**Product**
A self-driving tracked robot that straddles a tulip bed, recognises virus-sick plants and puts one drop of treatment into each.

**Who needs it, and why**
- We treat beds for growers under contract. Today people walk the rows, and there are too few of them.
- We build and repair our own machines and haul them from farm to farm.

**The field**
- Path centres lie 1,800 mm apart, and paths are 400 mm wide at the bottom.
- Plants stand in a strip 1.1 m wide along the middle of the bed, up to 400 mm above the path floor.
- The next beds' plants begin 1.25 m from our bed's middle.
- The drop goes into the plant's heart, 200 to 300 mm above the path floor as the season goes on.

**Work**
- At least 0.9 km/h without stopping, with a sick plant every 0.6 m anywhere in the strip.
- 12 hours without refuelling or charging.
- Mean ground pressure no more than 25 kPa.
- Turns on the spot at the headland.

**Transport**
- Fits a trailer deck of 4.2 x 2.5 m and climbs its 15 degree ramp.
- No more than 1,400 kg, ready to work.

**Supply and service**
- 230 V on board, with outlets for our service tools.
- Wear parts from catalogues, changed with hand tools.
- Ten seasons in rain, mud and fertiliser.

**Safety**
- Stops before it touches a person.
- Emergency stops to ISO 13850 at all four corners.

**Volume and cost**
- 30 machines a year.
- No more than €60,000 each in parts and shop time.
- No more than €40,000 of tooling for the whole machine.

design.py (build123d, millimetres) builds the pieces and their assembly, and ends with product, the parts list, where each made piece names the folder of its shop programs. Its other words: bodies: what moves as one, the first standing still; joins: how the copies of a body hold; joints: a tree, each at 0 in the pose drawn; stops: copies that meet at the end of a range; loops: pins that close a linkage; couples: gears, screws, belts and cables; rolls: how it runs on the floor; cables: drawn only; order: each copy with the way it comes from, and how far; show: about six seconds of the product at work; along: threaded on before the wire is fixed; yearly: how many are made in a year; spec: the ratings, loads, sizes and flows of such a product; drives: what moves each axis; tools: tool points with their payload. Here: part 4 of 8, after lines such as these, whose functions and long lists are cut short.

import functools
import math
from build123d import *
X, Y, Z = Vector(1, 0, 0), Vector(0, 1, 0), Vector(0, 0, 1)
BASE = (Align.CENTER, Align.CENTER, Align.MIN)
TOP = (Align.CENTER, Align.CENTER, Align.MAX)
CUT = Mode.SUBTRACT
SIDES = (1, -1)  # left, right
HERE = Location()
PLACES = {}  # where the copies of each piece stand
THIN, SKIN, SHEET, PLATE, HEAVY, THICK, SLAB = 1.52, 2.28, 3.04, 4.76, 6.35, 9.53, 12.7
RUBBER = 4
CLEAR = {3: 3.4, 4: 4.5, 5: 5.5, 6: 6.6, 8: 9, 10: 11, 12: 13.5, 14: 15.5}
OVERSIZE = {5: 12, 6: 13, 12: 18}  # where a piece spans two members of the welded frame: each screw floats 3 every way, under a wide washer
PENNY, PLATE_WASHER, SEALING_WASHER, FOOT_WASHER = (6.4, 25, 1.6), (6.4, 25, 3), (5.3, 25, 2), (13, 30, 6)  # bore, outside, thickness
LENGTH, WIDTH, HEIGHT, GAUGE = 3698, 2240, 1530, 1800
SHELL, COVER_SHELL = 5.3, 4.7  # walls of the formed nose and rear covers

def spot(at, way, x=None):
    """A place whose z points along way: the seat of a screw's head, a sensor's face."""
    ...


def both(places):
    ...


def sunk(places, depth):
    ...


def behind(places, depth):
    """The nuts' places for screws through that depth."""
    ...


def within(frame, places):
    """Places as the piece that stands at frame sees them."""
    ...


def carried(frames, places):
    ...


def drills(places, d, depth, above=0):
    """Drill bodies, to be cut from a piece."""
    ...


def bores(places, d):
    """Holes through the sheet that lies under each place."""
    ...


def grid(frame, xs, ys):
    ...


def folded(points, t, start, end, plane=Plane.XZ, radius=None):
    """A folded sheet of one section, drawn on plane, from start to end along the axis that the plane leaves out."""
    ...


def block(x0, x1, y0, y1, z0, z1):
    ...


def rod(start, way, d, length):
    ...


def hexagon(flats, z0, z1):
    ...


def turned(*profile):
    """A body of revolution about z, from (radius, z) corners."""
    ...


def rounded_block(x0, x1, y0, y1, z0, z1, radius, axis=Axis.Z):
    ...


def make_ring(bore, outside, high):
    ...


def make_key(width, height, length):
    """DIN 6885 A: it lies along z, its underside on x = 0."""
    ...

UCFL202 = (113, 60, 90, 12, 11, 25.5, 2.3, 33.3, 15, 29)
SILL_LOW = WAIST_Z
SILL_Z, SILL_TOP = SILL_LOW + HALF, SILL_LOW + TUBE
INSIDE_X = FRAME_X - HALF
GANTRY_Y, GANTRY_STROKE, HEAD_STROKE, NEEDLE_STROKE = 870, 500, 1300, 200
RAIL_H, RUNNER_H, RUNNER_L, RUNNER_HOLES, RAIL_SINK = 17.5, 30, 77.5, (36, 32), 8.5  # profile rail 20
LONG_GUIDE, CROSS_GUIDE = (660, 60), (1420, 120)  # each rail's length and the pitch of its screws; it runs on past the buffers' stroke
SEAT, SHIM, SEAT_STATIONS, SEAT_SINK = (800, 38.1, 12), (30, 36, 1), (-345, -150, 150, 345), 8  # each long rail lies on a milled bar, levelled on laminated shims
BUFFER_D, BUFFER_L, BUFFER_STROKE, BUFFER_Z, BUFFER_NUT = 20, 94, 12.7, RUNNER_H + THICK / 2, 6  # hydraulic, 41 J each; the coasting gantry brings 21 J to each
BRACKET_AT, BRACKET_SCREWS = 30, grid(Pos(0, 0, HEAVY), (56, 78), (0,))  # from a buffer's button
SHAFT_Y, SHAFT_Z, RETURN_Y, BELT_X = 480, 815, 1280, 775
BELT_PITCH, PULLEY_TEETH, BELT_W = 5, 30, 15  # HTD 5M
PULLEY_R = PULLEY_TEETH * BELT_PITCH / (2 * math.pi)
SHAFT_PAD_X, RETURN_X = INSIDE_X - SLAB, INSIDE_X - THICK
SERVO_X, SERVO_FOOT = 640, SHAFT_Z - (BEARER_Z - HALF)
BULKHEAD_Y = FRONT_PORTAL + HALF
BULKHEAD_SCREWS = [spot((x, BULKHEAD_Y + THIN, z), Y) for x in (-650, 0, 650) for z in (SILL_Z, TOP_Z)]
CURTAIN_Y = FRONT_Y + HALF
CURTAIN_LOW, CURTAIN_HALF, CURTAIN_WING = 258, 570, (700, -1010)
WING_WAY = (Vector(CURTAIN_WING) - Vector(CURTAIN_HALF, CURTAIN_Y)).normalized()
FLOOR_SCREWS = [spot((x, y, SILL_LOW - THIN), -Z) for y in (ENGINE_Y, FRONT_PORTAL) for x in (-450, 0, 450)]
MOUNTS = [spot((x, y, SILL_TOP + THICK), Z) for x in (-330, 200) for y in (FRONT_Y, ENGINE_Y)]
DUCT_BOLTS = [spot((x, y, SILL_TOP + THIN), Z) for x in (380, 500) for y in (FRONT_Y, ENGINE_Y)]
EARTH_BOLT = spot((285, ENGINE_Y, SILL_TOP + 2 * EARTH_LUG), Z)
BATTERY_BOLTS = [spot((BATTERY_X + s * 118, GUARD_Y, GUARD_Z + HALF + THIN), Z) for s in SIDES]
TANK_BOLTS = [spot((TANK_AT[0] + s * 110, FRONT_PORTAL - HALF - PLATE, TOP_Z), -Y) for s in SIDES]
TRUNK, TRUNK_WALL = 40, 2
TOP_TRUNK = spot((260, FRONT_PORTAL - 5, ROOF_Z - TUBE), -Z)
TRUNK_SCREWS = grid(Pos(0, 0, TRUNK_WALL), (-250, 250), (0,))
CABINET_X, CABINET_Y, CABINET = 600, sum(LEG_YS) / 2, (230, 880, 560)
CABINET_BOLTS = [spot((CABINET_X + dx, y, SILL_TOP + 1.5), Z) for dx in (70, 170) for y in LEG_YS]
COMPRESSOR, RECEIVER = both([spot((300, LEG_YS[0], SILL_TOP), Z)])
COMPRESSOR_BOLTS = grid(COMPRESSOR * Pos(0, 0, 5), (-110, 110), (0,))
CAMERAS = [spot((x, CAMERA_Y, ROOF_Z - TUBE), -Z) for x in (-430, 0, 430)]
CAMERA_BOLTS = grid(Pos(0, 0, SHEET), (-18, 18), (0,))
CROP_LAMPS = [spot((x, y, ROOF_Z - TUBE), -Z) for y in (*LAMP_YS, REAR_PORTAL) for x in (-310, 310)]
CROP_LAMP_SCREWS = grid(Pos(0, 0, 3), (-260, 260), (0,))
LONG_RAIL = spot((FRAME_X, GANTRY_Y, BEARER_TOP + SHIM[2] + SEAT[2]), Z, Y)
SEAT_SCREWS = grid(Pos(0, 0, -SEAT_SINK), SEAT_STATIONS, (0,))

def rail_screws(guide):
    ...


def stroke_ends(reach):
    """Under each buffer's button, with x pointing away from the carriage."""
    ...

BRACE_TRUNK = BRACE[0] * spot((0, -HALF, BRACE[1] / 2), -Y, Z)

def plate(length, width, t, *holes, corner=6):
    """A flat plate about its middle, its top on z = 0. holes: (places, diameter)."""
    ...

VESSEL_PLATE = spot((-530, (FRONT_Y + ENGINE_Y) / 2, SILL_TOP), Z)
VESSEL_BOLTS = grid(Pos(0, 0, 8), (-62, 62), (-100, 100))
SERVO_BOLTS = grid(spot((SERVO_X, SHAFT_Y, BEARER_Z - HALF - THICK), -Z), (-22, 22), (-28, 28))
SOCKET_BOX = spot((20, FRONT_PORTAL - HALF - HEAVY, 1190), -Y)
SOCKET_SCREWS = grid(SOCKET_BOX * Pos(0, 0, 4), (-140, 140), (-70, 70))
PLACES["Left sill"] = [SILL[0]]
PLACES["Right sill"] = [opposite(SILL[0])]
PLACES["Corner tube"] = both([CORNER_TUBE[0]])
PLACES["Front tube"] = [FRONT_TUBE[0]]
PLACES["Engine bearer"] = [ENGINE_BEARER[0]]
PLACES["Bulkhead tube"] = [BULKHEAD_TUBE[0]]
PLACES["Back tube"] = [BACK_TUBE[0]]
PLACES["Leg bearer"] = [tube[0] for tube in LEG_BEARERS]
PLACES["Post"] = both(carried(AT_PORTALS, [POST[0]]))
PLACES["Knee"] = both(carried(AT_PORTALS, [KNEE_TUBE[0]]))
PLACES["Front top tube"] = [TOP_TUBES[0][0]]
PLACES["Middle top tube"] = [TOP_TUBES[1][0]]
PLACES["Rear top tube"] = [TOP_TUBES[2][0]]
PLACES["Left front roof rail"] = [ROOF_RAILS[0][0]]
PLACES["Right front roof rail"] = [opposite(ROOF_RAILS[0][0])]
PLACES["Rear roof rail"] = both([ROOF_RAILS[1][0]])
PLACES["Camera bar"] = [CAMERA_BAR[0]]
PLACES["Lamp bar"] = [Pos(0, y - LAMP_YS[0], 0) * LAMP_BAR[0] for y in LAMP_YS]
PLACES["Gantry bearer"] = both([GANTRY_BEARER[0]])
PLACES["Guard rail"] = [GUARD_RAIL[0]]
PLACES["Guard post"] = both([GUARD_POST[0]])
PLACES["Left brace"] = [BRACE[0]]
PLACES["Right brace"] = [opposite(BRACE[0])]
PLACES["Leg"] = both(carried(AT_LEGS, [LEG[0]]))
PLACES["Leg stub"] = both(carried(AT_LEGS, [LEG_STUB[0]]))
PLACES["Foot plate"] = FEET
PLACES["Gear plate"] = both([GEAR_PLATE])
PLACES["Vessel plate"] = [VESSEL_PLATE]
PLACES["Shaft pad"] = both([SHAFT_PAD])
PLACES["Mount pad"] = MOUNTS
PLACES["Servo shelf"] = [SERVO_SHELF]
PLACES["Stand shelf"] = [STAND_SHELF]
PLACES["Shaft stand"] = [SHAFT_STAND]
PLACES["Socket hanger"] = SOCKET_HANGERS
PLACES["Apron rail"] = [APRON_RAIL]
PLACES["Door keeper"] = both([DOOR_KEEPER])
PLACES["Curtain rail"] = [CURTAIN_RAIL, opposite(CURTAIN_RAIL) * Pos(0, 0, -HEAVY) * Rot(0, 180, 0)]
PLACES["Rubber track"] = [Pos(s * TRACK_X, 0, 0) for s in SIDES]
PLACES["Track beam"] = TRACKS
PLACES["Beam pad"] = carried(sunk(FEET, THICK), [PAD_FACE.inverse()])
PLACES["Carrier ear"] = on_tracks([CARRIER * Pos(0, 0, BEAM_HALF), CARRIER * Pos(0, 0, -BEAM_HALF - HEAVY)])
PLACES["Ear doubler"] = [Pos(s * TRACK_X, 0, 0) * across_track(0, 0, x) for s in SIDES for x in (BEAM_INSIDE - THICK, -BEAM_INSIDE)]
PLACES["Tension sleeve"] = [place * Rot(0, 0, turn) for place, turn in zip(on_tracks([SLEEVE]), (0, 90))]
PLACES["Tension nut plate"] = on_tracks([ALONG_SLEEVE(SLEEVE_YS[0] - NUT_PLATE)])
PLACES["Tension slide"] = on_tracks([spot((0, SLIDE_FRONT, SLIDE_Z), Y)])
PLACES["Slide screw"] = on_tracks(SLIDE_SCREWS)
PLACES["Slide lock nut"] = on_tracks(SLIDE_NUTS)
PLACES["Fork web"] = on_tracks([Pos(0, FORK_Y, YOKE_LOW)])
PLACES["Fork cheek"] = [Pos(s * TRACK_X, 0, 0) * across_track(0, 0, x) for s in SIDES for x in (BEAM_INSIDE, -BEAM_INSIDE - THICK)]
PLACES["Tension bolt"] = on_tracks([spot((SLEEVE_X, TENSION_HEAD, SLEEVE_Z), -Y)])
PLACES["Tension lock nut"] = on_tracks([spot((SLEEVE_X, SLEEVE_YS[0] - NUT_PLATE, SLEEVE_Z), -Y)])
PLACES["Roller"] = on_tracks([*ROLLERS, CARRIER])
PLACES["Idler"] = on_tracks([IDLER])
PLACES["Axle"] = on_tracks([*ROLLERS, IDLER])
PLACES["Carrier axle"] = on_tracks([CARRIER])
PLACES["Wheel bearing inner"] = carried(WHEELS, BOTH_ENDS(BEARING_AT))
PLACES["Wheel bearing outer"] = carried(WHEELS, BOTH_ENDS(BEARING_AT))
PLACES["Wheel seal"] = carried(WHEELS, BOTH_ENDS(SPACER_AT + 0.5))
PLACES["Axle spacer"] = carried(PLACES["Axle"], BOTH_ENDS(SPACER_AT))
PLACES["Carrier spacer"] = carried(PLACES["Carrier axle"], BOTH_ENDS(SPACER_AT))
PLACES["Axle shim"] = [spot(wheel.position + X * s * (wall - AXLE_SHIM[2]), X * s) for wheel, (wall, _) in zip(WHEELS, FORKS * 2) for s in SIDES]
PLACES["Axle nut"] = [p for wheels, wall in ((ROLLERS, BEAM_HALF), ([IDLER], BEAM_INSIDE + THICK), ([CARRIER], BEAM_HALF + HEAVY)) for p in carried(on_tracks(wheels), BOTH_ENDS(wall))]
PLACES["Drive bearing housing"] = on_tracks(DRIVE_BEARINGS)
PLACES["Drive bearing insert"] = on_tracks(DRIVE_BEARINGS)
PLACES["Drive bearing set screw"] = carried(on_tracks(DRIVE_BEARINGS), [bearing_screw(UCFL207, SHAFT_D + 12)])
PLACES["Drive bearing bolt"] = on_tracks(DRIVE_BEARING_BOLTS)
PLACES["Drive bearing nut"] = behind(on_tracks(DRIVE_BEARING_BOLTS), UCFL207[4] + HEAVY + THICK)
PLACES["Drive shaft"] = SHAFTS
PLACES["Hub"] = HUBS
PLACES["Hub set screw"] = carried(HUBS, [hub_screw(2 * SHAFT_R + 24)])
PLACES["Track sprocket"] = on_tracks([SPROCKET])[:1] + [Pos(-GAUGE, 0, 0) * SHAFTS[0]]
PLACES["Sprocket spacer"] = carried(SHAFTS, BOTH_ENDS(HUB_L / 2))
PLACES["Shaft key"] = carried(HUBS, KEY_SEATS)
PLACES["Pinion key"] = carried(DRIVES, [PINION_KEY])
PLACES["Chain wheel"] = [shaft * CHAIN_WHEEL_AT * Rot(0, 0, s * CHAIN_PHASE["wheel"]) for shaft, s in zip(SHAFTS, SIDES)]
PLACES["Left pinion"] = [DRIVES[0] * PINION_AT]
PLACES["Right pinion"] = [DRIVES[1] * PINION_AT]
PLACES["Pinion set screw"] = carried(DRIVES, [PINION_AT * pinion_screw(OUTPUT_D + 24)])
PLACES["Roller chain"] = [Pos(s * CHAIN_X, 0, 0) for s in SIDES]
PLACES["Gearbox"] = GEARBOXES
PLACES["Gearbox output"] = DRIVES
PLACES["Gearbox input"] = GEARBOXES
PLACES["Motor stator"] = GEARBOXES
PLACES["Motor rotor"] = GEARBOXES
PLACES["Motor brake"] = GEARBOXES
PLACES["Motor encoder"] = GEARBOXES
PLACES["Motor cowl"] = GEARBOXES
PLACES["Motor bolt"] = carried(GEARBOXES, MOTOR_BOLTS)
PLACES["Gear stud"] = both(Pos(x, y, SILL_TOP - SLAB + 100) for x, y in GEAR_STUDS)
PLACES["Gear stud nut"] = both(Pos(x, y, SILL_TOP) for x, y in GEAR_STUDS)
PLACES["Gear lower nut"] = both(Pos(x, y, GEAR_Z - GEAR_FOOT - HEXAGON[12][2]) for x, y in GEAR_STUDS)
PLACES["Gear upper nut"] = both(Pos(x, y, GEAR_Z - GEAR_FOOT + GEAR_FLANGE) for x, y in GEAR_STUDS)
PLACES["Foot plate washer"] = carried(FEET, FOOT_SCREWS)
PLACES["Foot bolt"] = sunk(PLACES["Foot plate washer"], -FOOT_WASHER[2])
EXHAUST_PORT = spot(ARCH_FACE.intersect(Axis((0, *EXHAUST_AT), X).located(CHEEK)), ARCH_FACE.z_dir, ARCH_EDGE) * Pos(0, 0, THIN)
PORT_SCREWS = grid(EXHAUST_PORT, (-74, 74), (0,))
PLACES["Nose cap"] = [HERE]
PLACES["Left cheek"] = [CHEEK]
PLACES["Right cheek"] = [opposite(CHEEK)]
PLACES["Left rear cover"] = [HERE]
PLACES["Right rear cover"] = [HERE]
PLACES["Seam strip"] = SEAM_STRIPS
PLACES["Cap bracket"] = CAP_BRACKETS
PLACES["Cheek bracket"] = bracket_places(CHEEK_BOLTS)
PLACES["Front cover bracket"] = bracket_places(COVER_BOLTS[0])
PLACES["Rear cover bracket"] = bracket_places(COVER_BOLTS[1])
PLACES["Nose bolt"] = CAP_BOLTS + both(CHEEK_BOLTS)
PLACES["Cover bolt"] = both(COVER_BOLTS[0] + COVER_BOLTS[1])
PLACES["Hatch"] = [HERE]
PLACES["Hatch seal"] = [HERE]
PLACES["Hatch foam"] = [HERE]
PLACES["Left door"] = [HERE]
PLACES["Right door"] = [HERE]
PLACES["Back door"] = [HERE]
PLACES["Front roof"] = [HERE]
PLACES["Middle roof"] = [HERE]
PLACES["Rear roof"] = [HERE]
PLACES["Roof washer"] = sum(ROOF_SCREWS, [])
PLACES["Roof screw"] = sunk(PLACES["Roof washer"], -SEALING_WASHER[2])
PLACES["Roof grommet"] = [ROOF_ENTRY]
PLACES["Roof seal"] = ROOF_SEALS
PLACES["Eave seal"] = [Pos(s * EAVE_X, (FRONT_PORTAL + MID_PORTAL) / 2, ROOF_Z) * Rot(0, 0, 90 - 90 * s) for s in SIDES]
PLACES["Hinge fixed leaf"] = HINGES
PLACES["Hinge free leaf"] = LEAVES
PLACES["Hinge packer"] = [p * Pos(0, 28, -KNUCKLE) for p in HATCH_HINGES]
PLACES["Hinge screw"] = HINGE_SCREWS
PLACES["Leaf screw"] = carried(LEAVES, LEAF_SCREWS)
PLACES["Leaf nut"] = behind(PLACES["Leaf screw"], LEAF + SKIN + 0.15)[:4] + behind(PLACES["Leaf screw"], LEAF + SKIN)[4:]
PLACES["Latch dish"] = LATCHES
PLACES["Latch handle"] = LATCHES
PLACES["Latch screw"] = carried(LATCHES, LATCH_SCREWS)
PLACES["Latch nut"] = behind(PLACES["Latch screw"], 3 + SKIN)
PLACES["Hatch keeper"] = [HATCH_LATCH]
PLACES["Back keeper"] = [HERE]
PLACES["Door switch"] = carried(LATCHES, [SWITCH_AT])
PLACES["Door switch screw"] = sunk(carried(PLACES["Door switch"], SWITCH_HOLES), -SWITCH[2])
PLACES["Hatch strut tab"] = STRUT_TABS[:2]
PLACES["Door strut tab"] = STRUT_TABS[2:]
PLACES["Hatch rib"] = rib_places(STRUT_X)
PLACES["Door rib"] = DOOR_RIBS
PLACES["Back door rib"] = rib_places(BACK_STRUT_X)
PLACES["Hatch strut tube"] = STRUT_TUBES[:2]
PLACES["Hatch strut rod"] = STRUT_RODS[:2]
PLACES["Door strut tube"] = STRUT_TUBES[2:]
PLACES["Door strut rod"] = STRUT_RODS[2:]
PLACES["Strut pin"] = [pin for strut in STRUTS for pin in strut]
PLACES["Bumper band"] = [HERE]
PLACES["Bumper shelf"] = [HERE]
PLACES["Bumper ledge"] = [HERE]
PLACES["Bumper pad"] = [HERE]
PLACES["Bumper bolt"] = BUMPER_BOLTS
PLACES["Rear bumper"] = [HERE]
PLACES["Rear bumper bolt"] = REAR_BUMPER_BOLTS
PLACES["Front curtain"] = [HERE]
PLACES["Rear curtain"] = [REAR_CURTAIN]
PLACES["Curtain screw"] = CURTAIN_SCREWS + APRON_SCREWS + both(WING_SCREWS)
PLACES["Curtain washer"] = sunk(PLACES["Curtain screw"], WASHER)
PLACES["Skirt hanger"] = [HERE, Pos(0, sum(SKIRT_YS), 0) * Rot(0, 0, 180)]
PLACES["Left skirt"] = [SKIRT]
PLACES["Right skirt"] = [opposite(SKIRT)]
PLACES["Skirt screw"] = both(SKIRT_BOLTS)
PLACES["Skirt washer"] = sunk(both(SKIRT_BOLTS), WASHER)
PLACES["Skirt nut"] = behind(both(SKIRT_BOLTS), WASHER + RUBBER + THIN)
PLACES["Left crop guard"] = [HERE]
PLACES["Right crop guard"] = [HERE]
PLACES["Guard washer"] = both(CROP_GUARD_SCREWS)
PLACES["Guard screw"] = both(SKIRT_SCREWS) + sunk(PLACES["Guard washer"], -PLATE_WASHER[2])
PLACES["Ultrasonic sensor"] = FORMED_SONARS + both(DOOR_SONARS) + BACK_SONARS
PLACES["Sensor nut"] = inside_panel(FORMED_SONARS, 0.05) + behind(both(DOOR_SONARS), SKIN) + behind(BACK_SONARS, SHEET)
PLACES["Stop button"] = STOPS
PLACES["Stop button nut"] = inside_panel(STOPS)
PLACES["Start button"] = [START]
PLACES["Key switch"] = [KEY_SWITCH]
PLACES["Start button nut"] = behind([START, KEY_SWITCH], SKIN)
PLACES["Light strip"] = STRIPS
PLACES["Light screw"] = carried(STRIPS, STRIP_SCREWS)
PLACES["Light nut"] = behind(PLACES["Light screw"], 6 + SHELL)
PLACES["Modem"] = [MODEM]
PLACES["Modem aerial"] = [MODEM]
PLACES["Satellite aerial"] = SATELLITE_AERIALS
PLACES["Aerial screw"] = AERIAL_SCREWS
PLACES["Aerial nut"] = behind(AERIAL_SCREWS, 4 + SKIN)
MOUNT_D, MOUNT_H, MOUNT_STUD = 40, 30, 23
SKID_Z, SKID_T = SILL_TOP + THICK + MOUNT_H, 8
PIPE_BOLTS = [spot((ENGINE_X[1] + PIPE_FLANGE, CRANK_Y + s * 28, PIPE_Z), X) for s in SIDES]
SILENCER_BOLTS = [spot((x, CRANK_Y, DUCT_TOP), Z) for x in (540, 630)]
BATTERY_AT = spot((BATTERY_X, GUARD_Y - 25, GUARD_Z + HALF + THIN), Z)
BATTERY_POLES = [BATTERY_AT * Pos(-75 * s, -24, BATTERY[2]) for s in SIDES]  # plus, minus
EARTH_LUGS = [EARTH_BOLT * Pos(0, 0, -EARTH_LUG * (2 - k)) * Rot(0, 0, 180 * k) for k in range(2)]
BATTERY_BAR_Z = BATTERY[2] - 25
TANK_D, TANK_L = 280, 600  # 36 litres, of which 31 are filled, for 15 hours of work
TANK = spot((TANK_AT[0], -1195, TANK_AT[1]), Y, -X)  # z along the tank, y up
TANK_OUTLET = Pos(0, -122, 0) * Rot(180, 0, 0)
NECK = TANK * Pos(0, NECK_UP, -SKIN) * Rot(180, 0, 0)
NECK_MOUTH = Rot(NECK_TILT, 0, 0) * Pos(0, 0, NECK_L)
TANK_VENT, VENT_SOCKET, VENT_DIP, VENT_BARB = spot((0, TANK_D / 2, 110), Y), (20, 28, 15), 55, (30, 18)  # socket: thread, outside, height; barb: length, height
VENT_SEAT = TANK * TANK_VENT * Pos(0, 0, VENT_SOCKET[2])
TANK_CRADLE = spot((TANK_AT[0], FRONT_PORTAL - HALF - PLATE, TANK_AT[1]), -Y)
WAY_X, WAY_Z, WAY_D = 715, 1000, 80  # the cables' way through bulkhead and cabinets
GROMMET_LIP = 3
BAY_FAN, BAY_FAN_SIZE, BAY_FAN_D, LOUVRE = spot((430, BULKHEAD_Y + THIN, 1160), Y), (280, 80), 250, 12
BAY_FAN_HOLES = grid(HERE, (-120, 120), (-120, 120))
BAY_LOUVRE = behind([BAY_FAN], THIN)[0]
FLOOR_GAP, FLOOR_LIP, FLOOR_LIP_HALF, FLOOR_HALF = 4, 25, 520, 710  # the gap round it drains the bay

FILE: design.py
def make_bay_floor():
    """It closes the engine bay between the curtain's wings, as far as the bulkhead"""
    front, spread = CURTAIN_Y + RUBBER + FLOOR_GAP, WING_WAY.X / WING_WAY.Y
    corner = CURTAIN_HALF - FLOOR_GAP
    half = [(FLOOR_LIP_HALF, CURTAIN_Y), (FLOOR_LIP_HALF, front + 12), (corner + (front + 12 - CURTAIN_Y) * spread, front + 12), (FLOOR_HALF, CURTAIN_Y + (FLOOR_HALF - corner) / spread), (FLOOR_HALF, 0)]
    with BuildPart() as floor:
        add(folded([(BULKHEAD_Y, SILL_LOW), (front, SILL_LOW), (front, SILL_LOW - FLOOR_LIP)], THIN, -INSIDE_X, INSIDE_X, Plane.YZ))
        with BuildSketch():
            Polygon(*half, *[(-x, y) for x, y in half[::-1]], align=None)
        extrude(amount=HEIGHT, mode=Mode.INTERSECT)
        add(bores(FLOOR_SCREWS, OVERSIZE[6]), mode=CUT)
    return floor.part


def make_bay_fan():
    half, depth = BAY_FAN_SIZE[0] / 2, BAY_FAN_SIZE[1]
    with BuildPart() as fan:
        add([rounded_block(-half, half, -half, half, 0, 12, 15), rod((0, 0, 0), Z, BAY_FAN_D + 10, depth)])
        Hole(BAY_FAN_D / 2)
        add(rod((0, 0, 10), Z, 92, depth - 10))
        with BuildSketch(Plane.XY.offset(depth)):  # the finger guard carries the motor; the blades are left off
            with GridLocations(1, 12, 1, 21):
                Rectangle(2 * half, 3)
            Circle(BAY_FAN_D / 2 + 2, mode=Mode.INTERSECT)
        extrude(amount=-3)
        add(drills(behind(BAY_FAN_HOLES, 0), 5, 12), mode=CUT)
    return fan.part


def make_bay_louvre():
    half, slot = BAY_FAN_SIZE[0] / 2, 110
    with BuildPart() as louvre:
        add(rounded_block(-half, half, -half, half, 0, LOUVRE, 10))
        add([block(-slot, slot, y - 4.5, y + 4.5, 0, LOUVRE) for y in range(-120, 121, 12)], mode=CUT)
        add(bores(sunk(BAY_FAN_HOLES, -LOUVRE), CLEAR[5]), mode=CUT)
    return louvre.part


def make_grommet(wall, hole=WAY_D):
    """Its groove takes the wall that lies under z = 0."""
    bore, seat, lip, t = hole / 2 - 3, hole / 2, hole / 2 + GROMMET_LIP, GROMMET_LIP
    return turned((bore, t), (lip, t), (lip, 0), (seat, 0), (seat, -wall), (seat + 1, -wall), (seat - 1, -wall - t), (bore, -wall - t))


def make_socket_box():
    with BuildPart() as box:
        add([rounded_block(-120, 120, -100, 100, 0, 110, 10), *(block(-152, 152, y - 12, y + 12, 0, 4) for y in (-70, 70))])
        add(bores(within(SOCKET_BOX, SOCKET_SCREWS), CLEAR[6]), mode=CUT)
    return box.part


def make_sockets():
    """IEC 60309: the inlet with the generator's plug in it, and two service outlets."""
    with BuildPart() as sockets:
        add([rounded_block(-35, 45, 5, 85, 110, 120, 6), rod((5, 45, 110), Z, 58, 65), rod((5, 45, 175), Z, 46, 55)])
        for x in (-65, 10):
            add([rounded_block(x - 27, x + 27, -78, -24, 110, 118, 5), rod((x, -51, 110), Z, 48, 32)])
    return sockets.part


def make_trunking(length=600):
    half = TRUNK / 2
    with BuildPart() as duct:
        add(block(-length / 2, length / 2, -half, half, 0, TRUNK))
        add(block(-length / 2, length / 2, TRUNK_WALL - half, half - TRUNK_WALL, TRUNK_WALL, TRUNK - TRUNK_WALL), mode=CUT)
        add([block(x - 3, x + 3, -TRUNK, TRUNK, 7, TRUNK - 6) for x in range(20 - length // 2, length // 2, 20)], mode=CUT)
        add([*bores(TRUNK_SCREWS, CLEAR[4]), *drills(TRUNK_SCREWS, 10, 0, TRUNK)], mode=CUT)
    return duct.part


VESSEL_NAME = "pressure vessel 4 l, 3 bar, PVC, with filler, drain tap, regulator, gauge, relief valve 3.5 bar, filter, liquid tap and venting air tap"
VESSEL_TOP = 400


BOWLS = ((35, 116), (-78, 54))  # vessel and filter: middle and bore
CORD_D, GROOVE = 3, (4, 2.3)  # their O-rings
VESSEL_LID_SCREWS = [Pos(0, y, VESSEL_TOP + 10) * Rot(0, 0, a) * Pos(bore / 2 + 14, 0) for (y, bore), turns in zip(BOWLS, (range(0, 360, 60), (30, 150, 270))) for a in turns]
TAP_YS, TAP_Z = (BOWLS[1][0], BOWLS[0][0] - 32), VESSEL_TOP + 30  # liquid, air
LEVER_SCREWS = [Pos(0, y, VESSEL_TOP + 51) for y in TAP_YS]

# It is refilled through a screw cap, once the air tap has vented it
FILLER, FILLER_SIZE, FILLER_SEAL, FILLER_THREAD = Pos(0, BOWLS[0][0] + 22, VESSEL_TOP + 35), (40, 48, 25), (2, 0.3), 16  # its rim; bore, thread, height; the seal's thickness and squeeze
DRAIN = spot((-105, BOWLS[0][0], 19), -X)


def vessel_flange(z):
    return [rod((0, y, z), Z, bore + 44, 10) for y, bore in BOWLS]


def make_vessel():
    with BuildPart() as vessel:
        add([rounded_block(-76, 76, -114, 114, 0, 8, 12), *(rod((0, y, 8), Z, bore + 11, VESSEL_TOP - 8) for y, bore in BOWLS), *vessel_flange(VESSEL_TOP - 10)])
        add([*(rod((0, y, 8), Z, bore + 19, 60) for y, bore in BOWLS), *drills([DRAIN], 16, 45), block(14, 22, -25, 25, 0, 30).moved(Pos(DRAIN.position))])  # end sockets and drain tap
        add(drills([DRAIN], 8, 55), mode=CUT)
        add([*(rod((0, y, 14), Z, bore, VESSEL_TOP - 14) for y, bore in BOWLS), *bores(VESSEL_BOLTS, CLEAR[6]), *drills(sunk(VESSEL_LID_SCREWS, 10), CLEAR[5], 10)], mode=CUT)
        add([make_ring(bore + 6, bore + 6 + 2 * GROOVE[0], GROOVE[1]).moved(Pos(0, y, VESSEL_TOP - GROOVE[1])) for y, bore in BOWLS], mode=CUT)
    return vessel.part


def make_bowl_seal(k):
    y, bore = BOWLS[k]
    with BuildPart() as seal:
        with Locations((0, y, VESSEL_TOP - GROOVE[1] / 2)):
            Torus(bore / 2 + 3 + GROOVE[0] / 2, CORD_D / 2)
    return seal.part


def make_vessel_lid():
    with BuildPart() as lid:
        add([*vessel_flange(VESSEL_TOP), *drills(sunk(LEVER_SCREWS, 6), 22, 45), *drills([FILLER], *FILLER_SIZE[1:])])
        add([rod((0, TAP_YS[1], TAP_Z + 4), -Y, 10, 25), rod((0, TAP_YS[1] - 25, TAP_Z + 4), -Y, 40, 16)])  # gauge
        add([*bores(VESSEL_LID_SCREWS, CLEAR[5]), *drills(sunk(LEVER_SCREWS, 6), 4, 10), *drills([FILLER], FILLER_SIZE[0], FILLER_SIZE[2] + 10)], mode=CUT)
    return lid.part


def make_filler_cap():
    """Its origin is the filler's rim."""
    bore, ceiling = FILLER_SIZE[1] / 2, FILLER_SEAL[0] - FILLER_SEAL[1]
    with BuildPart() as cap:
        add(turned((0, ceiling), (bore, ceiling), (bore, -FILLER_THREAD), (bore + 7, -FILLER_THREAD), (bore + 7, 6), (bore + 5, 8), (0, 8)))
        with PolarLocations(bore + 10, 12):
            Hole(5)
    return cap.part


def make_vessel_lever():
    with BuildPart() as lever:
        add(rounded_block(-10, 85, -9, 9, -6, 0, 6))
        Hole(CLEAR[4] / 2)
    return lever.part


def make_compressor():
    with BuildPart() as compressor:
        add([rounded_block(-125, 125, -40, 40, 0, 5, 8), rod((-90, 0, 50), X, 92, 130), rounded_block(30, 90, -38, 38, 5, 150, 10)])
        add(bores(within(COMPRESSOR, COMPRESSOR_BOLTS), CLEAR[6]), mode=CUT)
    return compressor.part


RECEIVER_H = 300


def make_air_receiver():
    """It holds the air for the needle's stroke, 0.8 litres a shot"""
    with BuildPart() as receiver:
        add([rounded_block(-125, 125, -40, 40, 0, 5, 8), rod((0, 0, 5), Z, 70, 15)])
        add(turned((0, 15), (50, 20), (80, 45), (80, RECEIVER_H - 30), (50, RECEIVER_H - 5), (12, RECEIVER_H), (12, RECEIVER_H + 30), (0, RECEIVER_H + 30)))
        add(bores(within(COMPRESSOR, COMPRESSOR_BOLTS), CLEAR[6]), mode=CUT)
    return receiver.part


# ================================================================ Detection bay
CAMERA_DROP, CAMERA_HOLES = 75, grid(HERE, (-10, 10), (0,))
CAMERA_SEATS = [p * spot((0, -22, CAMERA_DROP), Y) for p in CAMERAS]


def make_camera_bracket():
    with BuildPart() as bracket:
        add(folded([(-22 - SHEET, CAMERA_DROP + 20), (-22 - SHEET, 0), (16, 0)], SHEET, -30, 30, Plane.YZ))
        add([*bores(CAMERA_BOLTS, CLEAR[5]), *bores(within(CAMERAS[0], carried(CAMERA_SEATS[:1], CAMERA_HOLES)), CLEAR[4])], mode=CUT)
    return bracket.part


def make_camera():
    """Its back lies on z = 0, and it looks along -y."""
    with BuildPart() as camera:
        add([rounded_block(-22, 22, -35, 25, 0, 44, 3, Axis.Y), rod((0, -35, 22), -Y, 38, 50)])
        add([rod((0, -85, 22), Y, 30, 4), *drills(behind(CAMERA_HOLES, 0), 4, 8)], mode=CUT)
    return camera.part


def make_crop_lamp():
    with BuildPart() as lamp:
        add([rounded_block(-275, 275, -15, 15, 0, 3, 5), rounded_block(-245, 245, -24, 24, 0, 40, 8, Axis.X)])
        add(bores(CROP_LAMP_SCREWS, CLEAR[5]), mode=CUT)
    return lamp.part


PANEL_AT, CABINET_WALL, FAN_CUT, FAN_DEPTH = 20, 1.5, 92, 27
PANEL = spot((CABINET_X + PANEL_AT, CABINET_Y, SILL_TOP + CABINET[2] / 2), X, Y)  # x along the cabinet, y up
PANELS = both([PANEL])
PANEL_SCREWS, PANEL_HOLE = grid(HERE, (-400, 400), (-245, 245)), 8  # each flange bolt floats 1 every way, for the scatter of the cabinet's bosses
LID_SCREWS = grid(Pos(0, 0, CABINET[0] - PANEL_AT + CABINET_WALL), (-425, 425), (-265, 265))
# name: cabinet, middle, size on the plate and depth, what it is, finish, grams
DEVICES = {"Breaker": (0, (-320, 160), (72, 90, 75), "breaker with earth-fault protection, 230 V 32 A 30 mA", "white plastic", 400),
           "Contactor": (0, (-200, 160), (55, 90, 95), "safety contactor 230 V 40 A, coil 24 V", "dark grey plastic", 500),
           "Safety relay": (0, (-90, 160), (45, 100, 115), "configurable two-channel safety relay 24 V, with a bumper input and delayed outputs", "yellow plastic", 250),
           "Fuse block": (0, (-10, 160), (90, 60, 45), "fuse block 24 V, 10 ways, 2 to 15 A", "black plastic", 200),
           "Power supply": (0, (168, 165), (250, 127, 41), "enclosed power supply 24 V 750 W", "aluminium", 1650),
           "Branch breakers": (0, (352, 160), (108, 90, 75), "six circuit breakers 230 V on a rail, two of 16 A and four of 10 A", "white plastic", 750),
           "Left inverter": (0, (-300, -110), (110, 190, 150), "frequency inverter 230 V 1.5 kW with power factor correction, safe torque off and built-in braking resistor 200 W", "dark grey plastic", 1900),
           "Right inverter": (0, (-150, -110), (110, 190, 150), "frequency inverter 230 V 1.5 kW with power factor correction, safe torque off and built-in braking resistor 200 W", "dark grey plastic", 1900),
           "Battery converter": (0, (-50, -110), (40, 110, 100), "DC/DC converter 8 to 18 V in, 24 V 60 W out", "light grey plastic", 300),
           "Engine controller": (0, (35, -110), (75, 110, 60), "generator start module 12 V, with main, fuel and crank relays of 15 A and an oil pressure input", "black plastic", 250),
           "Gantry servo drive": (0, (130, -110), (55, 170, 150), "servo drive 230 V 400 W with safe torque off and built-in braking resistor 40 W", "black plastic", 1000),
           "Head servo drive": (0, (260, -110), (55, 170, 150), "servo drive 230 V 400 W with safe torque off and built-in braking resistor 40 W", "black plastic", 1000),
           "Computer": (1, (170, -110), (300, 210, 130), "fanless industrial computer with graphics processor, 24 V 220 W", "dark grey paint", 6500),
           "Network switch": (1, (60, 160), (150, 90, 45), "network switch with power over Ethernet, 8 ports, 24 V 60 W", "#2b4f8a paint", 700),
           "Satellite receiver": (1, (270, 160), (130, 90, 45), "RTK receiver with two antenna inputs, 24 V 4 W", "aluminium", 450),
           "Sensor hub": (1, (-130, 160), (160, 90, 45), "safety evaluation unit for ultrasonic sensors, eight CAN ports, two-channel output, 24 V 5 W", "yellow plastic", 400),
           "Buffer supply": (1, (-315, 160), (130, 110, 120), "uninterruptible supply 24 V 15 A with sealed lead battery 3.4 Ah", "dark grey plastic", 3300)}
BOARD_AT, BOARD_SIZE, BOARD_HOLES, STANDOFF = (-220, -90), (140, 90, 1.6), (130, 80), 12
BOARD = PANELS[1] * Pos(*BOARD_AT, STANDOFF)
BOARD_SCREWS = grid(HERE, [s * BOARD_HOLES[0] / 2 for s in SIDES], [s * BOARD_HOLES[1] / 2 for s in SIDES])


def device_place(name):
    return PANELS[DEVICES[name][0]] * Pos(*DEVICES[name][1])


def device_screws(name):
    return grid(Pos(0, 0, 3), (0,), [s * (DEVICES[name][2][1] / 2 + 8) for s in SIDES])


def make_device(name):
    width, height, depth = DEVICES[name][2]
    with BuildPart() as device:
        add([rounded_block(-width / 2, width / 2, -height / 2, height / 2, 0, depth, 3), block(-12, 12, -height / 2 - 15, height / 2 + 15, 0, 3)])
        add([block(4 - width / 2, width / 2 - 4, s * (height / 2 - 22), s * height / 2, depth - 12, depth) for s in SIDES], mode=CUT)  # terminal rows
        add(bores(device_screws(name), CLEAR[4]), mode=CUT)
    return device.part


WAY_DEPTH, RISER_AT = WAY_X - PANEL.position.X, 100  # the entry in the top lies clear of the roof's seam
CABINET_ENTRIES = [*(spot((s * CABINET[1] / 2, WAY_Z - PANEL.position.Z, WAY_DEPTH), X * s) for s in SIDES), spot((RISER_AT, CABINET[2] / 2, WAY_DEPTH), Y)]
CABINET_FAN, CABINET_OUTLET = (spot((s * CABINET[1] / 2, -s * 180, WAY_DEPTH), X * s, Z) for s in SIDES)  # 240 W warm the air by 12 K


def make_cabinet():
    """Drawn in its mounting plate's place."""
    (depth, length, height), wall = CABINET, CABINET_WALL
    with BuildPart() as box:
        add(block(-length / 2, length / 2, -height / 2, height / 2, -PANEL_AT, depth - PANEL_AT))
        add(block(wall - length / 2, length / 2 - wall, wall - height / 2, height / 2 - wall, wall - PANEL_AT, depth), mode=CUT)
        add(drills(sunk(PANEL_SCREWS, HEAVY), 16, PANEL_AT - HEAVY - 1))
        add([block(p.position.X - 14, p.position.X + 14, p.position.Y - 14, p.position.Y + 14, depth - PANEL_AT - 12, depth - PANEL_AT) for p in LID_SCREWS])
        add([*drills(sunk(PANEL_SCREWS, HEAVY), 6, 11), *drills(sunk(LID_SCREWS, wall), 6, 12), *bores(within(PANEL, CABINET_BOLTS), OVERSIZE[6]), *bores(CABINET_ENTRIES, WAY_D)], mode=CUT)
        add([block(-FAN_CUT / 2, FAN_CUT / 2, -FAN_CUT / 2, FAN_CUT / 2, -5, 1).moved(p) for p in (CABINET_FAN, CABINET_OUTLET)], mode=CUT)
    return box.part


def make_cabinet_vent(depth):
    """A louvred cover, and the filter or fan behind it."""
    half = FAN_CUT / 2
    with BuildPart() as vent:
        add([rounded_block(-half - 12, half + 12, -half - 12, half + 12, 0, 22, 6), block(-half, half, -half, half, -depth, 0)])
        add([block(6 - half, half - 6, y - 3, y + 3, -depth, 22) for y in range(-36, 37, 12)], mode=CUT)
    return vent.part


def make_cabinet_lid():
    return plate(*CABINET[1:], CABINET_WALL, (LID_SCREWS, CLEAR[6]))


def make_mounting_plate(side):
    screws = [Pos(*DEVICES[name][1]) * p for name in DEVICES if DEVICES[name][0] == side for p in device_screws(name)]
    return plate(820, 510, HEAVY, (PANEL_SCREWS, PANEL_HOLE), (screws, 4), *([(carried([Pos(*BOARD_AT)], BOARD_SCREWS), 3)] if side else []))


def make_standoff():
    with BuildPart() as standoff:
        add([hexagon(5.5, 0, STANDOFF), rod((0, 0, 0), -Z, 3, 6)])
        add(rod((0, 0, STANDOFF), -Z, 3, 7), mode=CUT)
    return standoff.part


def make_dosing_board():
    with BuildPart() as board:
        Box(*BOARD_SIZE, align=BASE)
        with Locations(*BOARD_SCREWS):
            Hole(1.6)
    return board.part


TRUNKS = [TOP_TRUNK, *both([BRACE_TRUNK])]

PLACES["Rubber mount"] = MOUNTS
PLACES["Engine"] = [HERE]
PLACES["Valve covers"] = [HERE]
PLACES["Alternator"] = [HERE]
PLACES["Generator nut"] = sunk(MOUNTS, -MOUNT_H - SKID_T)
PLACES["Heat duct"] = [HERE]
PLACES["Silencer"] = [HERE]
PLACES["Silencer bolt"] = SILENCER_BOLTS
PLACES["Exhaust bolt"] = PIPE_BOLTS
PLACES["Duct washer"] = DUCT_BOLTS
PLACES["Duct bolt"] = sunk(DUCT_BOLTS, -PLATE_WASHER[2])
PLACES["Exhaust hose"] = [HERE]
PLACES["Exhaust sleeve"] = [HERE]
PLACES["Exhaust plate"] = [EXHAUST_PORT]
PLACES["Exhaust plate screw"] = PORT_SCREWS
PLACES["Exhaust plate nut"] = behind(PORT_SCREWS, THIN + SHELL)
PLACES["Battery"] = [BATTERY_AT]
PLACES["Battery fuse"] = BATTERY_POLES[:1]
PLACES["Earth lug"] = EARTH_LUGS
PLACES["Earth bolt"] = [EARTH_BOLT]
PLACES["Battery tray"] = [BATTERY_AT]
PLACES["Battery bar"] = [BATTERY_AT]
PLACES["Battery stud"] = sunk(BATTERY_BOLTS, -155)
PLACES["Tray nut"] = BATTERY_BOLTS
PLACES["Battery nut"] = sunk(BATTERY_BOLTS, -BATTERY_BAR_Z)
PLACES["Tank shell"] = [TANK]
PLACES["Tank front"] = [TANK]
PLACES["Tank back"] = [TANK * Pos(0, 0, TANK_L + SKIN)]
PLACES["Tank neck"] = [NECK]
PLACES["Tank cradle"] = [TANK_CRADLE]
PLACES["Tank cap"] = [NECK * NECK_MOUTH]
PLACES["Fuel tap"] = [TANK * TANK_OUTLET]
PLACES["Vent socket"] = [TANK * TANK_VENT]
PLACES["Tank vent"] = [VENT_SEAT]
PLACES["Tank bolt"] = TANK_BOLTS
PLACES["Bulkhead"] = [HERE]
PLACES["Bulkhead foam"] = [HERE]
PLACES["Bulkhead grommet"] = both([spot((WAY_X, BULKHEAD_Y + THIN, WAY_Z), Y)])
PLACES["Bulkhead washer"] = BULKHEAD_SCREWS
PLACES["Bulkhead screw"] = sunk(BULKHEAD_SCREWS, -PLATE_WASHER[2])
PLACES["Bay floor"] = [HERE]
PLACES["Bay floor washer"] = FLOOR_SCREWS
PLACES["Bay floor screw"] = sunk(FLOOR_SCREWS, -PLATE_WASHER[2])
PLACES["Bay fan"] = [BAY_FAN]
PLACES["Bay louvre"] = [BAY_LOUVRE]
PLACES["Bay fan screw"] = sunk(carried([BAY_LOUVRE], BAY_FAN_HOLES), -LOUVRE)
PLACES["Socket box"] = [SOCKET_BOX]
PLACES["Sockets"] = [SOCKET_BOX]
PLACES["Socket box screw"] = SOCKET_SCREWS
PLACES["Trunking"] = TRUNKS
PLACES["Trunking screw"] = carried(TRUNKS, TRUNK_SCREWS)
PLACES["Liquid vessel"] = [VESSEL_PLATE]
PLACES["Vessel lid"] = [VESSEL_PLATE]
PLACES["Vessel seal"] = [VESSEL_PLATE]
PLACES["Filter seal"] = [VESSEL_PLATE]
PLACES["Filler seal"] = [VESSEL_PLATE * FILLER]
PLACES["Filler cap"] = [VESSEL_PLATE * FILLER]
PLACES["Vessel lever"] = carried([VESSEL_PLATE], LEVER_SCREWS)
PLACES["Lever screw"] = PLACES["Vessel lever"]
PLACES["Vessel lid screw"] = carried([VESSEL_PLATE], VESSEL_LID_SCREWS)
PLACES["Vessel lid nut"] = behind(PLACES["Vessel lid screw"], 20)
PLACES["Vessel screw"] = carried([VESSEL_PLATE], VESSEL_BOLTS)
PLACES["Compressor"] = [COMPRESSOR]
PLACES["Air receiver"] = [RECEIVER]
PLACES["Compressor screw"] = both(COMPRESSOR_BOLTS)
PLACES["Camera bracket"] = CAMERAS
PLACES["Camera bracket screw"] = carried(CAMERAS, CAMERA_BOLTS)
PLACES["Detection camera"] = CAMERA_SEATS
PLACES["Camera screw"] = behind(carried(CAMERA_SEATS, CAMERA_HOLES), SHEET)
PLACES["Crop lamp"] = CROP_LAMPS
PLACES["Crop lamp screw"] = carried(CROP_LAMPS, CROP_LAMP_SCREWS)
PLACES["Cabinet"] = PANELS
PLACES["Cabinet fan"] = carried(PANELS, [CABINET_FAN])
PLACES["Cabinet outlet"] = carried(PANELS, [CABINET_OUTLET])
PLACES["Cabinet entry"] = carried(PANELS, CABINET_ENTRIES)
PLACES["Cabinet lid"] = [p * Pos(0, 0, LID_SCREWS[0].position.Z) for p in PANELS]
PLACES["Cabinet washer"] = both(CABINET_BOLTS)
PLACES["Cabinet bolt"] = sunk(both(CABINET_BOLTS), -PLATE_WASHER[2])
PLACES["Cabinet lid screw"] = carried(PANELS, LID_SCREWS)
PLACES["Power plate"] = PANELS[:1]
PLACES["Control plate"] = PANELS[1:]
PLACES["Mounting plate screw"] = carried(PANELS, PANEL_SCREWS)
PLACES["Breaker"] = [device_place("Breaker")]
PLACES["Contactor"] = [device_place("Contactor")]
PLACES["Safety relay"] = [device_place("Safety relay")]
PLACES["Fuse block"] = [device_place("Fuse block")]
PLACES["Power supply"] = [device_place("Power supply")]
PLACES["Branch breakers"] = [device_place("Branch breakers")]
PLACES["Left inverter"] = [device_place("Left inverter")]
PLACES["Right inverter"] = [device_place("Right inverter")]
PLACES["Battery converter"] = [device_place("Battery converter")]
PLACES["Engine controller"] = [device_place("Engine controller")]
PLACES["Gantry servo drive"] = [device_place("Gantry servo drive")]
PLACES["Head servo drive"] = [device_place("Head servo drive")]
PLACES["Computer"] = [device_place("Computer")]
PLACES["Network switch"] = [device_place("Network switch")]
PLACES["Satellite receiver"] = [device_place("Satellite receiver")]
PLACES["Sensor hub"] = [device_place("Sensor hub")]
PLACES["Buffer supply"] = [device_place("Buffer supply")]
PLACES["Device screw"] = [device_place(name) * p for name in DEVICES for p in device_screws(name)]
PLACES["Standoff"] = sunk(carried([BOARD], BOARD_SCREWS), STANDOFF)
PLACES["Dosing board"] = [BOARD]
PLACES["Board screw"] = sunk(carried([BOARD], BOARD_SCREWS), -BOARD_SIZE[2])


# ================================================================ Treatment gantry
PROFILE, SLOT_AT, PROFILE_HALF = 80, 20, 840  # T-slot profile 80 x 80, slot 8
SLOT, SLOT_LIP, SLOT_ROOM = 8.2, 4, (17, 8)
FOOT_LOW, FOOT_L, FOOT_W = LONG_RAIL.position.Z + RUNNER_H, 190, 110
PROFILE_LOW = FOOT_LOW + THICK
PROFILE_Z, PROFILE_TOP = PROFILE_LOW + PROFILE / 2, PROFILE_LOW + PROFILE
PROFILE_BACK = GANTRY_Y + PROFILE / 2
CROSS_RAIL = spot((0, PROFILE_BACK, PROFILE_Z + SLOT_AT), Y, X)
LONG_RAILS = both([LONG_RAIL])
RUNNER_SCREWS = grid(Pos(0, 0, RUNNER_H), [s * RUNNER_HOLES[0] / 2 for s in SIDES], [s * RUNNER_HOLES[1] / 2 for s in SIDES])
BELT_BACK, BELT_LAND, BELT_TOOTH = 1.0, 0.6, 2.0  # from the pitch line
CROSS_PULLEY_X, CROSS_BELT_Z, IDLER_REACH = 770, PROFILE_TOP + 32, RETURN_X - BELT_X
SERVO_FACE_Z = CROSS_BELT_Z + 26
FOOT_BOLTS_AT = [spot((x, GANTRY_Y + s * SLOT_AT, FOOT_LOW), -Z) for x in (735, 820) for s in SIDES]
CLAMP, CLAMP_HOLES = (76.2, 44.45), grid(HERE, (0,), (-15, 15))  # it grips seven teeth of each of the belt's ends
LONG_CLAMP = spot((BELT_X, GANTRY_Y, SHAFT_Z + PULLEY_R + BELT_BACK), -Z, Y)  # on the belt's back; z through the belt
CROSS_CLAMP = spot((0, GANTRY_Y + PULLEY_R + BELT_BACK, CROSS_BELT_Z), -Y, X)
CLAMP_GRIP, CLAMP_T = BELT_BACK + BELT_LAND, 7
TIE, TIE_Z, TIE_HALF, HANGER_X = (50.8, 76.2, 3.18), 660, 745, 660
HANGERS = both([spot((HANGER_X, GANTRY_Y - PROFILE / 2 - HEAVY, (PROFILE_TOP + TIE_Z - 38) / 2), -Y)])
HANGER_TOP_SCREWS = [spot((s * HANGER_X, GANTRY_Y - PROFILE / 2 - HEAVY, PROFILE_Z + k * SLOT_AT), -Y) for s in SIDES for k in SIDES]
HANGER_LOW_SCREWS = [spot((s * HANGER_X, GANTRY_Y - PROFILE / 2 - HEAVY, TIE_Z + k * 20), -Y) for s in SIDES for k in SIDES]
BRIDGE_SCREWS = [spot((s * CROSS_PULLEY_X + dx, GANTRY_Y + k * (PROFILE / 2 + PLATE + 0.1), PROFILE_Z + SLOT_AT), Y * k) for s in SIDES for k in SIDES for dx in (-22, 22)]
CROSS_SERVO = spot((CROSS_PULLEY_X, GANTRY_Y, SERVO_FACE_Z), Z)
SERVO_FACE_SCREWS = grid(HERE, (-18, 18), (-18, 18))
CROSS_IDLER, CROSS_REACH = spot((-CROSS_PULLEY_X, GANTRY_Y, SERVO_FACE_Z - PLATE), -Z), SERVO_FACE_Z - PLATE - CROSS_BELT_Z
LONG_SERVO = spot((SERVO_X, SHAFT_Y, SHAFT_Z), X, Y)
CROSS_SHAFT_D, CROSS_SHAFT_HALF = UCFL202[8], SHAFT_PAD_X - 3


def make_rail(guide):
    with BuildPart() as rail:
        with BuildSketch(Plane.YZ):
            Polygon((-10, 0), (10, 0), (10, 8), (7.5, 10), (7.5, 12), (10, 14), (10, RAIL_H), (-10, RAIL_H), (-10, 14), (-7.5, 12), (-7.5, 10), (-10, 8), align=None)
        extrude(amount=guide[0] / 2, both=True)
        add([*drills(rail_screws(guide), 6, RAIL_H), *drills(rail_screws(guide), 9.5, 0, RAIL_H)], mode=CUT)
    return rail.part


def make_runner():
    with BuildPart() as runner:
        add([block(-25, 25, -22, 22, 4.6, RUNNER_H), block(-RUNNER_L / 2, RUNNER_L / 2, -21, 21, 4.6, RUNNER_H - 1.5)])
        with BuildSketch(Plane.YZ):
            Polygon((-10.1, 0), (10.1, 0), (10.1, 8.1), (7.6, 10.1), (7.6, 11.9), (10.1, 13.9), (10.1, RAIL_H + 0.1), (-10.1, RAIL_H + 0.1), (-10.1, 13.9), (-7.6, 11.9), (-7.6, 10.1), (-10.1, 8.1), align=None)
        extrude(amount=RUNNER_L, both=True, mode=CUT)
        add(drills(RUNNER_SCREWS, 5, 8), mode=CUT)
    return runner.part


LONG_ENDS = stroke_ends((GANTRY_STROKE + FOOT_W) / 2)
SEAT_TAPS = sunk(rail_screws(LONG_GUIDE), RAIL_H - RAIL_SINK) + sunk(carried(LONG_ENDS, BRACKET_SCREWS), HEAVY)
SEAT_HOLE, SEAT_BORE = 8, 14.5  # room to set the bar straight on a welded frame


def make_rail_seat():
    with BuildPart() as seat:
        Box(*SEAT, align=TOP)
        add([*drills(SEAT_TAPS, 5, SEAT[2]), *drills(SEAT_SCREWS, SEAT_HOLE, SEAT[2]), *drills(SEAT_SCREWS, SEAT_BORE, 0, SEAT_SINK)], mode=CUT)
    return seat.part


def make_seat_shim():
    with BuildPart() as shim:
        Box(*SHIM, align=BASE)
        Hole(CLEAR[6] / 2)
    return shim.part


def make_buffer():
    """Its button lies on z = 0."""
    button, nose = 6, 6 + BUFFER_STROKE
    return turned((0, 0), (8.5, 0), (8.5, -button), (2.4, -button), (2.4, -nose), (BUFFER_D / 2, -nose), (BUFFER_D / 2, -BUFFER_L), (0, -BUFFER_L))


BUFFER_AT = spot((0, 0, BUFFER_Z), -X, Y)


def make_buffer_bracket():
    with BuildPart() as bracket:
        add(folded([(BRACKET_AT, BUFFER_Z + 20), (BRACKET_AT, 0), (BRACKET_SCREWS[1].position.X + 10, 0)], HEAVY, -SEAT[1] / 2, SEAT[1] / 2, radius=11))
        add([*bores(sunk([BUFFER_AT], BRACKET_AT), BUFFER_D + 0.5), *bores(BRACKET_SCREWS, CLEAR[5])], mode=CUT)
    return bracket.part


PULLEY_KEY, PULLEY_KEY_L, PULLEY_KEYWAY = (5, 5, 3), 20, 2.3  # DIN 6885; 80 MPa on the flanks at the servos' peak


def pulley_key(shaft, z=9):
    """It lies under the set screw."""
    return Pos(shaft / 2 - PULLEY_KEY[2], 0, z)

def pulley_keyway(bore):
    return block(0, bore / 2 + PULLEY_KEYWAY, -PULLEY_KEY[0] / 2, PULLEY_KEY[0] / 2, -60, 60)


def make_pulley(bore, hub=True):
    """HTD 5M, 30 teeth, about the middle of its teeth."""
    face = BELT_W / 2 + 1
    with BuildPart() as pulley:
        with BuildSketch():
            Circle(PULLEY_R - BELT_LAND)
            with PolarLocations(PULLEY_R - BELT_LAND, PULLEY_TEETH, 90 + 180 / PULLEY_TEETH):
                Rectangle(2 * BELT_TOOTH + 0.4, 3.2, mode=CUT)
        extrude(amount=face, both=True)
        add([rod((0, 0, s * face), Z * s, 51, 1.5) for s in SIDES])
        if hub:
            add(rod((0, 0, face), Z, 33, 11.5))
            add([*drills([pulley_screw(33)], 5, 16), pulley_keyway(bore)], mode=CUT)
        Hole(bore / 2)
    return pulley.part


def pulley_screw(across):
    return spot((across / 2, 0, 15), X)


def make_idler_stud(reach, threaded):
    """Its thread lies under z = 0; its pulley turns at reach."""
    with BuildPart() as stud:
        add(turned((0, -threaded), (4, -threaded), (4, 0), (9, 0), (9, reach - 10.2), (7.5, reach - 10.2), (7.5, reach + 10.2), (9, reach + 10.2), (9, reach + 12), (0, reach + 12)))
        add(hexagon(19, 0, 9))
    return stud.part


def make_timing_belt(span):
    """Round two pulleys, one at the origin and one at x = span. Its open ends meet in the clamp; drawn closed and without teeth"""
    with BuildPart() as belt:
        with BuildSketch():
            with Locations((span / 2, 0)):
                SlotCenterToCenter(span, 2 * (PULLEY_R + BELT_BACK))
                SlotCenterToCenter(span, 2 * (PULLEY_R - BELT_LAND), mode=CUT)
        extrude(amount=BELT_W / 2, both=True)
    return belt.part


CROSS_SHAFT = spot((0, SHAFT_Y, SHAFT_Z), X, Y)
LONG_PULLEYS = [spot((s * BELT_X, SHAFT_Y, SHAFT_Z), X * -s, Y) for s in SIDES]
CROSS_PULLEY = spot((CROSS_PULLEY_X, GANTRY_Y, CROSS_BELT_Z), Z)
CROSS_SHAFT_KEYS = [*carried(LONG_PULLEYS, [pulley_key(CROSS_SHAFT_D)]), LONG_SERVO * pulley_key(CROSS_SHAFT_D, 38)]
HEAD_KEY = CROSS_PULLEY * pulley_key(14)


def make_cross_shaft():
    with BuildPart() as shaft:
        Cylinder(CROSS_SHAFT_D / 2, 2 * CROSS_SHAFT_HALF)
        with Locations(pulley_key(CROSS_SHAFT_D, 0)):
            Box(*PULLEY_KEY[:2], 2 * CROSS_SHAFT_HALF, align=(Align.MIN, Align.CENTER, Align.CENTER), mode=CUT)
    return shaft.part


SERVO_COLLAR = spot((15, 0, 44), X)


def make_long_servo():
    """A servo motor on a hollow-shaft bevel gear: z along the shaft, y up."""
    with BuildPart() as servo:
        add([rounded_block(-38, 38, -SERVO_FOOT, SERVO_FOOT, -32, 32, 4, Axis.Y), rounded_block(-190, -38, -30, 30, -30, 30, 6, Axis.X), rod((-190, 0, 0), -X, 52, 25)])
        Hole(15.05)
        add(drills(within(LONG_SERVO, sunk(SERVO_BOLTS, THICK)), 6, 12), mode=CUT)
    return servo.part


def make_long_servo_output():
    with BuildPart() as output:
        add(rod((0, 0, -32), Z, 30, 82))
        Hole(CROSS_SHAFT_D / 2)
        add([*drills([SERVO_COLLAR], 5, 15), pulley_keyway(CROSS_SHAFT_D)], mode=CUT)
    return output.part


def make_cross_servo():
    with BuildPart() as servo:
        add([rod((0, 0, 0), Z, 62, 60), rounded_block(-30, 30, -30, 30, 60, 175, 6), rod((0, 0, 175), Z, 52, 25)])
        add([rod((0, 0, 0), Z, 14.1, 30), *drills(behind(SERVO_FACE_SCREWS, 0), 5, 10)], mode=CUT)
    return servo.part


def make_cross_servo_output():
    with BuildPart() as output:
        add(rod((0, 0, 29.9), -Z, 14, 29.9 + SERVO_FACE_Z - CROSS_BELT_Z + 8))
        with Locations(*within(CROSS_SERVO, [HEAD_KEY])):
            add(make_key(*PULLEY_KEY[:2], PULLEY_KEY_L), mode=CUT)
    return output.part


def profile_section():
    half = PROFILE / 2
    with BuildSketch() as section:
        Rectangle(PROFILE, PROFILE)
        with PolarLocations(0, 4):
            for y in (-SLOT_AT, SLOT_AT):
                deep = half - SLOT_LIP
                Polygon((half + 1, y - SLOT / 2), (half + 1, y + SLOT / 2), (deep, y + SLOT / 2), (deep, y + SLOT_ROOM[0] / 2), (deep - 4.5, y + SLOT_ROOM[0] / 2), (deep - SLOT_ROOM[1], y + SLOT / 2), (deep - SLOT_ROOM[1], y - SLOT / 2),
                        (deep - 4.5, y - SLOT_ROOM[0] / 2), (deep, y - SLOT_ROOM[0] / 2), (deep, y - SLOT / 2), align=None, mode=CUT)
        Rectangle(48, 48, mode=CUT)
    return section.sketch


def make_gantry_beam():
    with BuildPart() as beam:
        extrude(profile_section(), amount=PROFILE_HALF, both=True)
    return beam.part


def make_slot_nut():
    """Its origin lies in the profile's face; x along the slot."""
    with BuildPart() as nut:
        add([block(-10, 10, -8, 8, -SLOT_LIP, -SLOT_LIP - 4), block(-10, 10, -3.9, 3.9, -1, -SLOT_LIP)])
        Hole(2.5)
    return nut.part


BEAM_FOOT = spot((812, GANTRY_Y, PROFILE_LOW), Z)


FLOAT, FOOT_BUSH, BUSH_L = 2, (5.3, 8, 15, 2), 9  # the left foot is clamped to its carriage; the right one floats so far each way on flanged bushes, which are longer than it is thick
FOOT_LAND, LAND_AT = BUSH_L - 0.1, PROFILE_HALF + 2 - BEAM_FOOT.position.X  # past the beam's end the plate is milled to this thickness, within 0.03, from above


def make_beam_foot():
    at = lambda places: within(BEAM_FOOT, places)
    with BuildPart() as foot:
        add(plate(FOOT_L, FOOT_W, THICK, (at(FOOT_BOLTS_AT), CLEAR[5]), (at(carried([LONG_CLAMP], CLAMP_HOLES)), 5)))
        with BuildSketch():
            with Locations(*[tuple(p.position)[:2] for p in at(carried([LONG_RAIL], RUNNER_SCREWS))]):
                SlotCenterToCenter(2 * FLOAT, FOOT_BUSH[1] + 0.2)
        extrude(amount=-THICK, mode=CUT)
        add(block(LAND_AT, FOOT_L, -FOOT_W, FOOT_W, FOOT_LAND - THICK, 0), mode=CUT)
    return foot.part


def make_foot_bush():
    bore, outside, flange, t = FOOT_BUSH
    return turned((bore / 2, 0), (outside / 2, 0), (outside / 2, BUSH_L), (flange / 2, BUSH_L), (flange / 2, BUSH_L + t), (bore / 2, BUSH_L + t))


def make_clamp_block(height):
    with BuildPart() as spacer:
        Box(*CLAMP, height, align=TOP)
        with Locations(*CLAMP_HOLES):
            Hole(CLEAR[5] / 2)
    return spacer.part


def make_clamp_plate():
    with BuildPart() as clamp:
        Box(*CLAMP, CLAMP_GRIP + CLAMP_T, align=BASE)
        Box(CLAMP[0], BELT_W + 1, CLAMP_GRIP, align=BASE, mode=CUT)
        with Locations(*CLAMP_HOLES):
            Hole(CLEAR[5] / 2)
    return clamp.part


def make_bridge(holes):
    """A channel over the beam's end; the origin is the middle of its top."""
    half, low = PROFILE / 2 + 0.1, PROFILE_Z + 8 - SERVO_FACE_Z
    with BuildPart() as bridge:
        add(folded([(-half, low), (-half, -PLATE), (half, -PLATE), (half, low)], PLATE, -36, 36, Plane.YZ, 5))
        add(bores(within(CROSS_SERVO, BRIDGE_SCREWS[:4]), CLEAR[5]), mode=CUT)
        for places, d in holes:
            add(bores(places, d), mode=CUT)
    return bridge.part


def make_servo_bridge():
    return make_bridge([(SERVO_FACE_SCREWS, CLEAR[5]), ([HERE], 20.5)])


def make_idler_bridge():
    """It slides along the beam's slots to tension the cross belt."""
    return make_bridge([([HERE], CLEAR[8])])


TIE_AT = spot((0, GANTRY_Y - PROFILE / 2 + TIE[0] / 2, TIE_Z), X, Y)
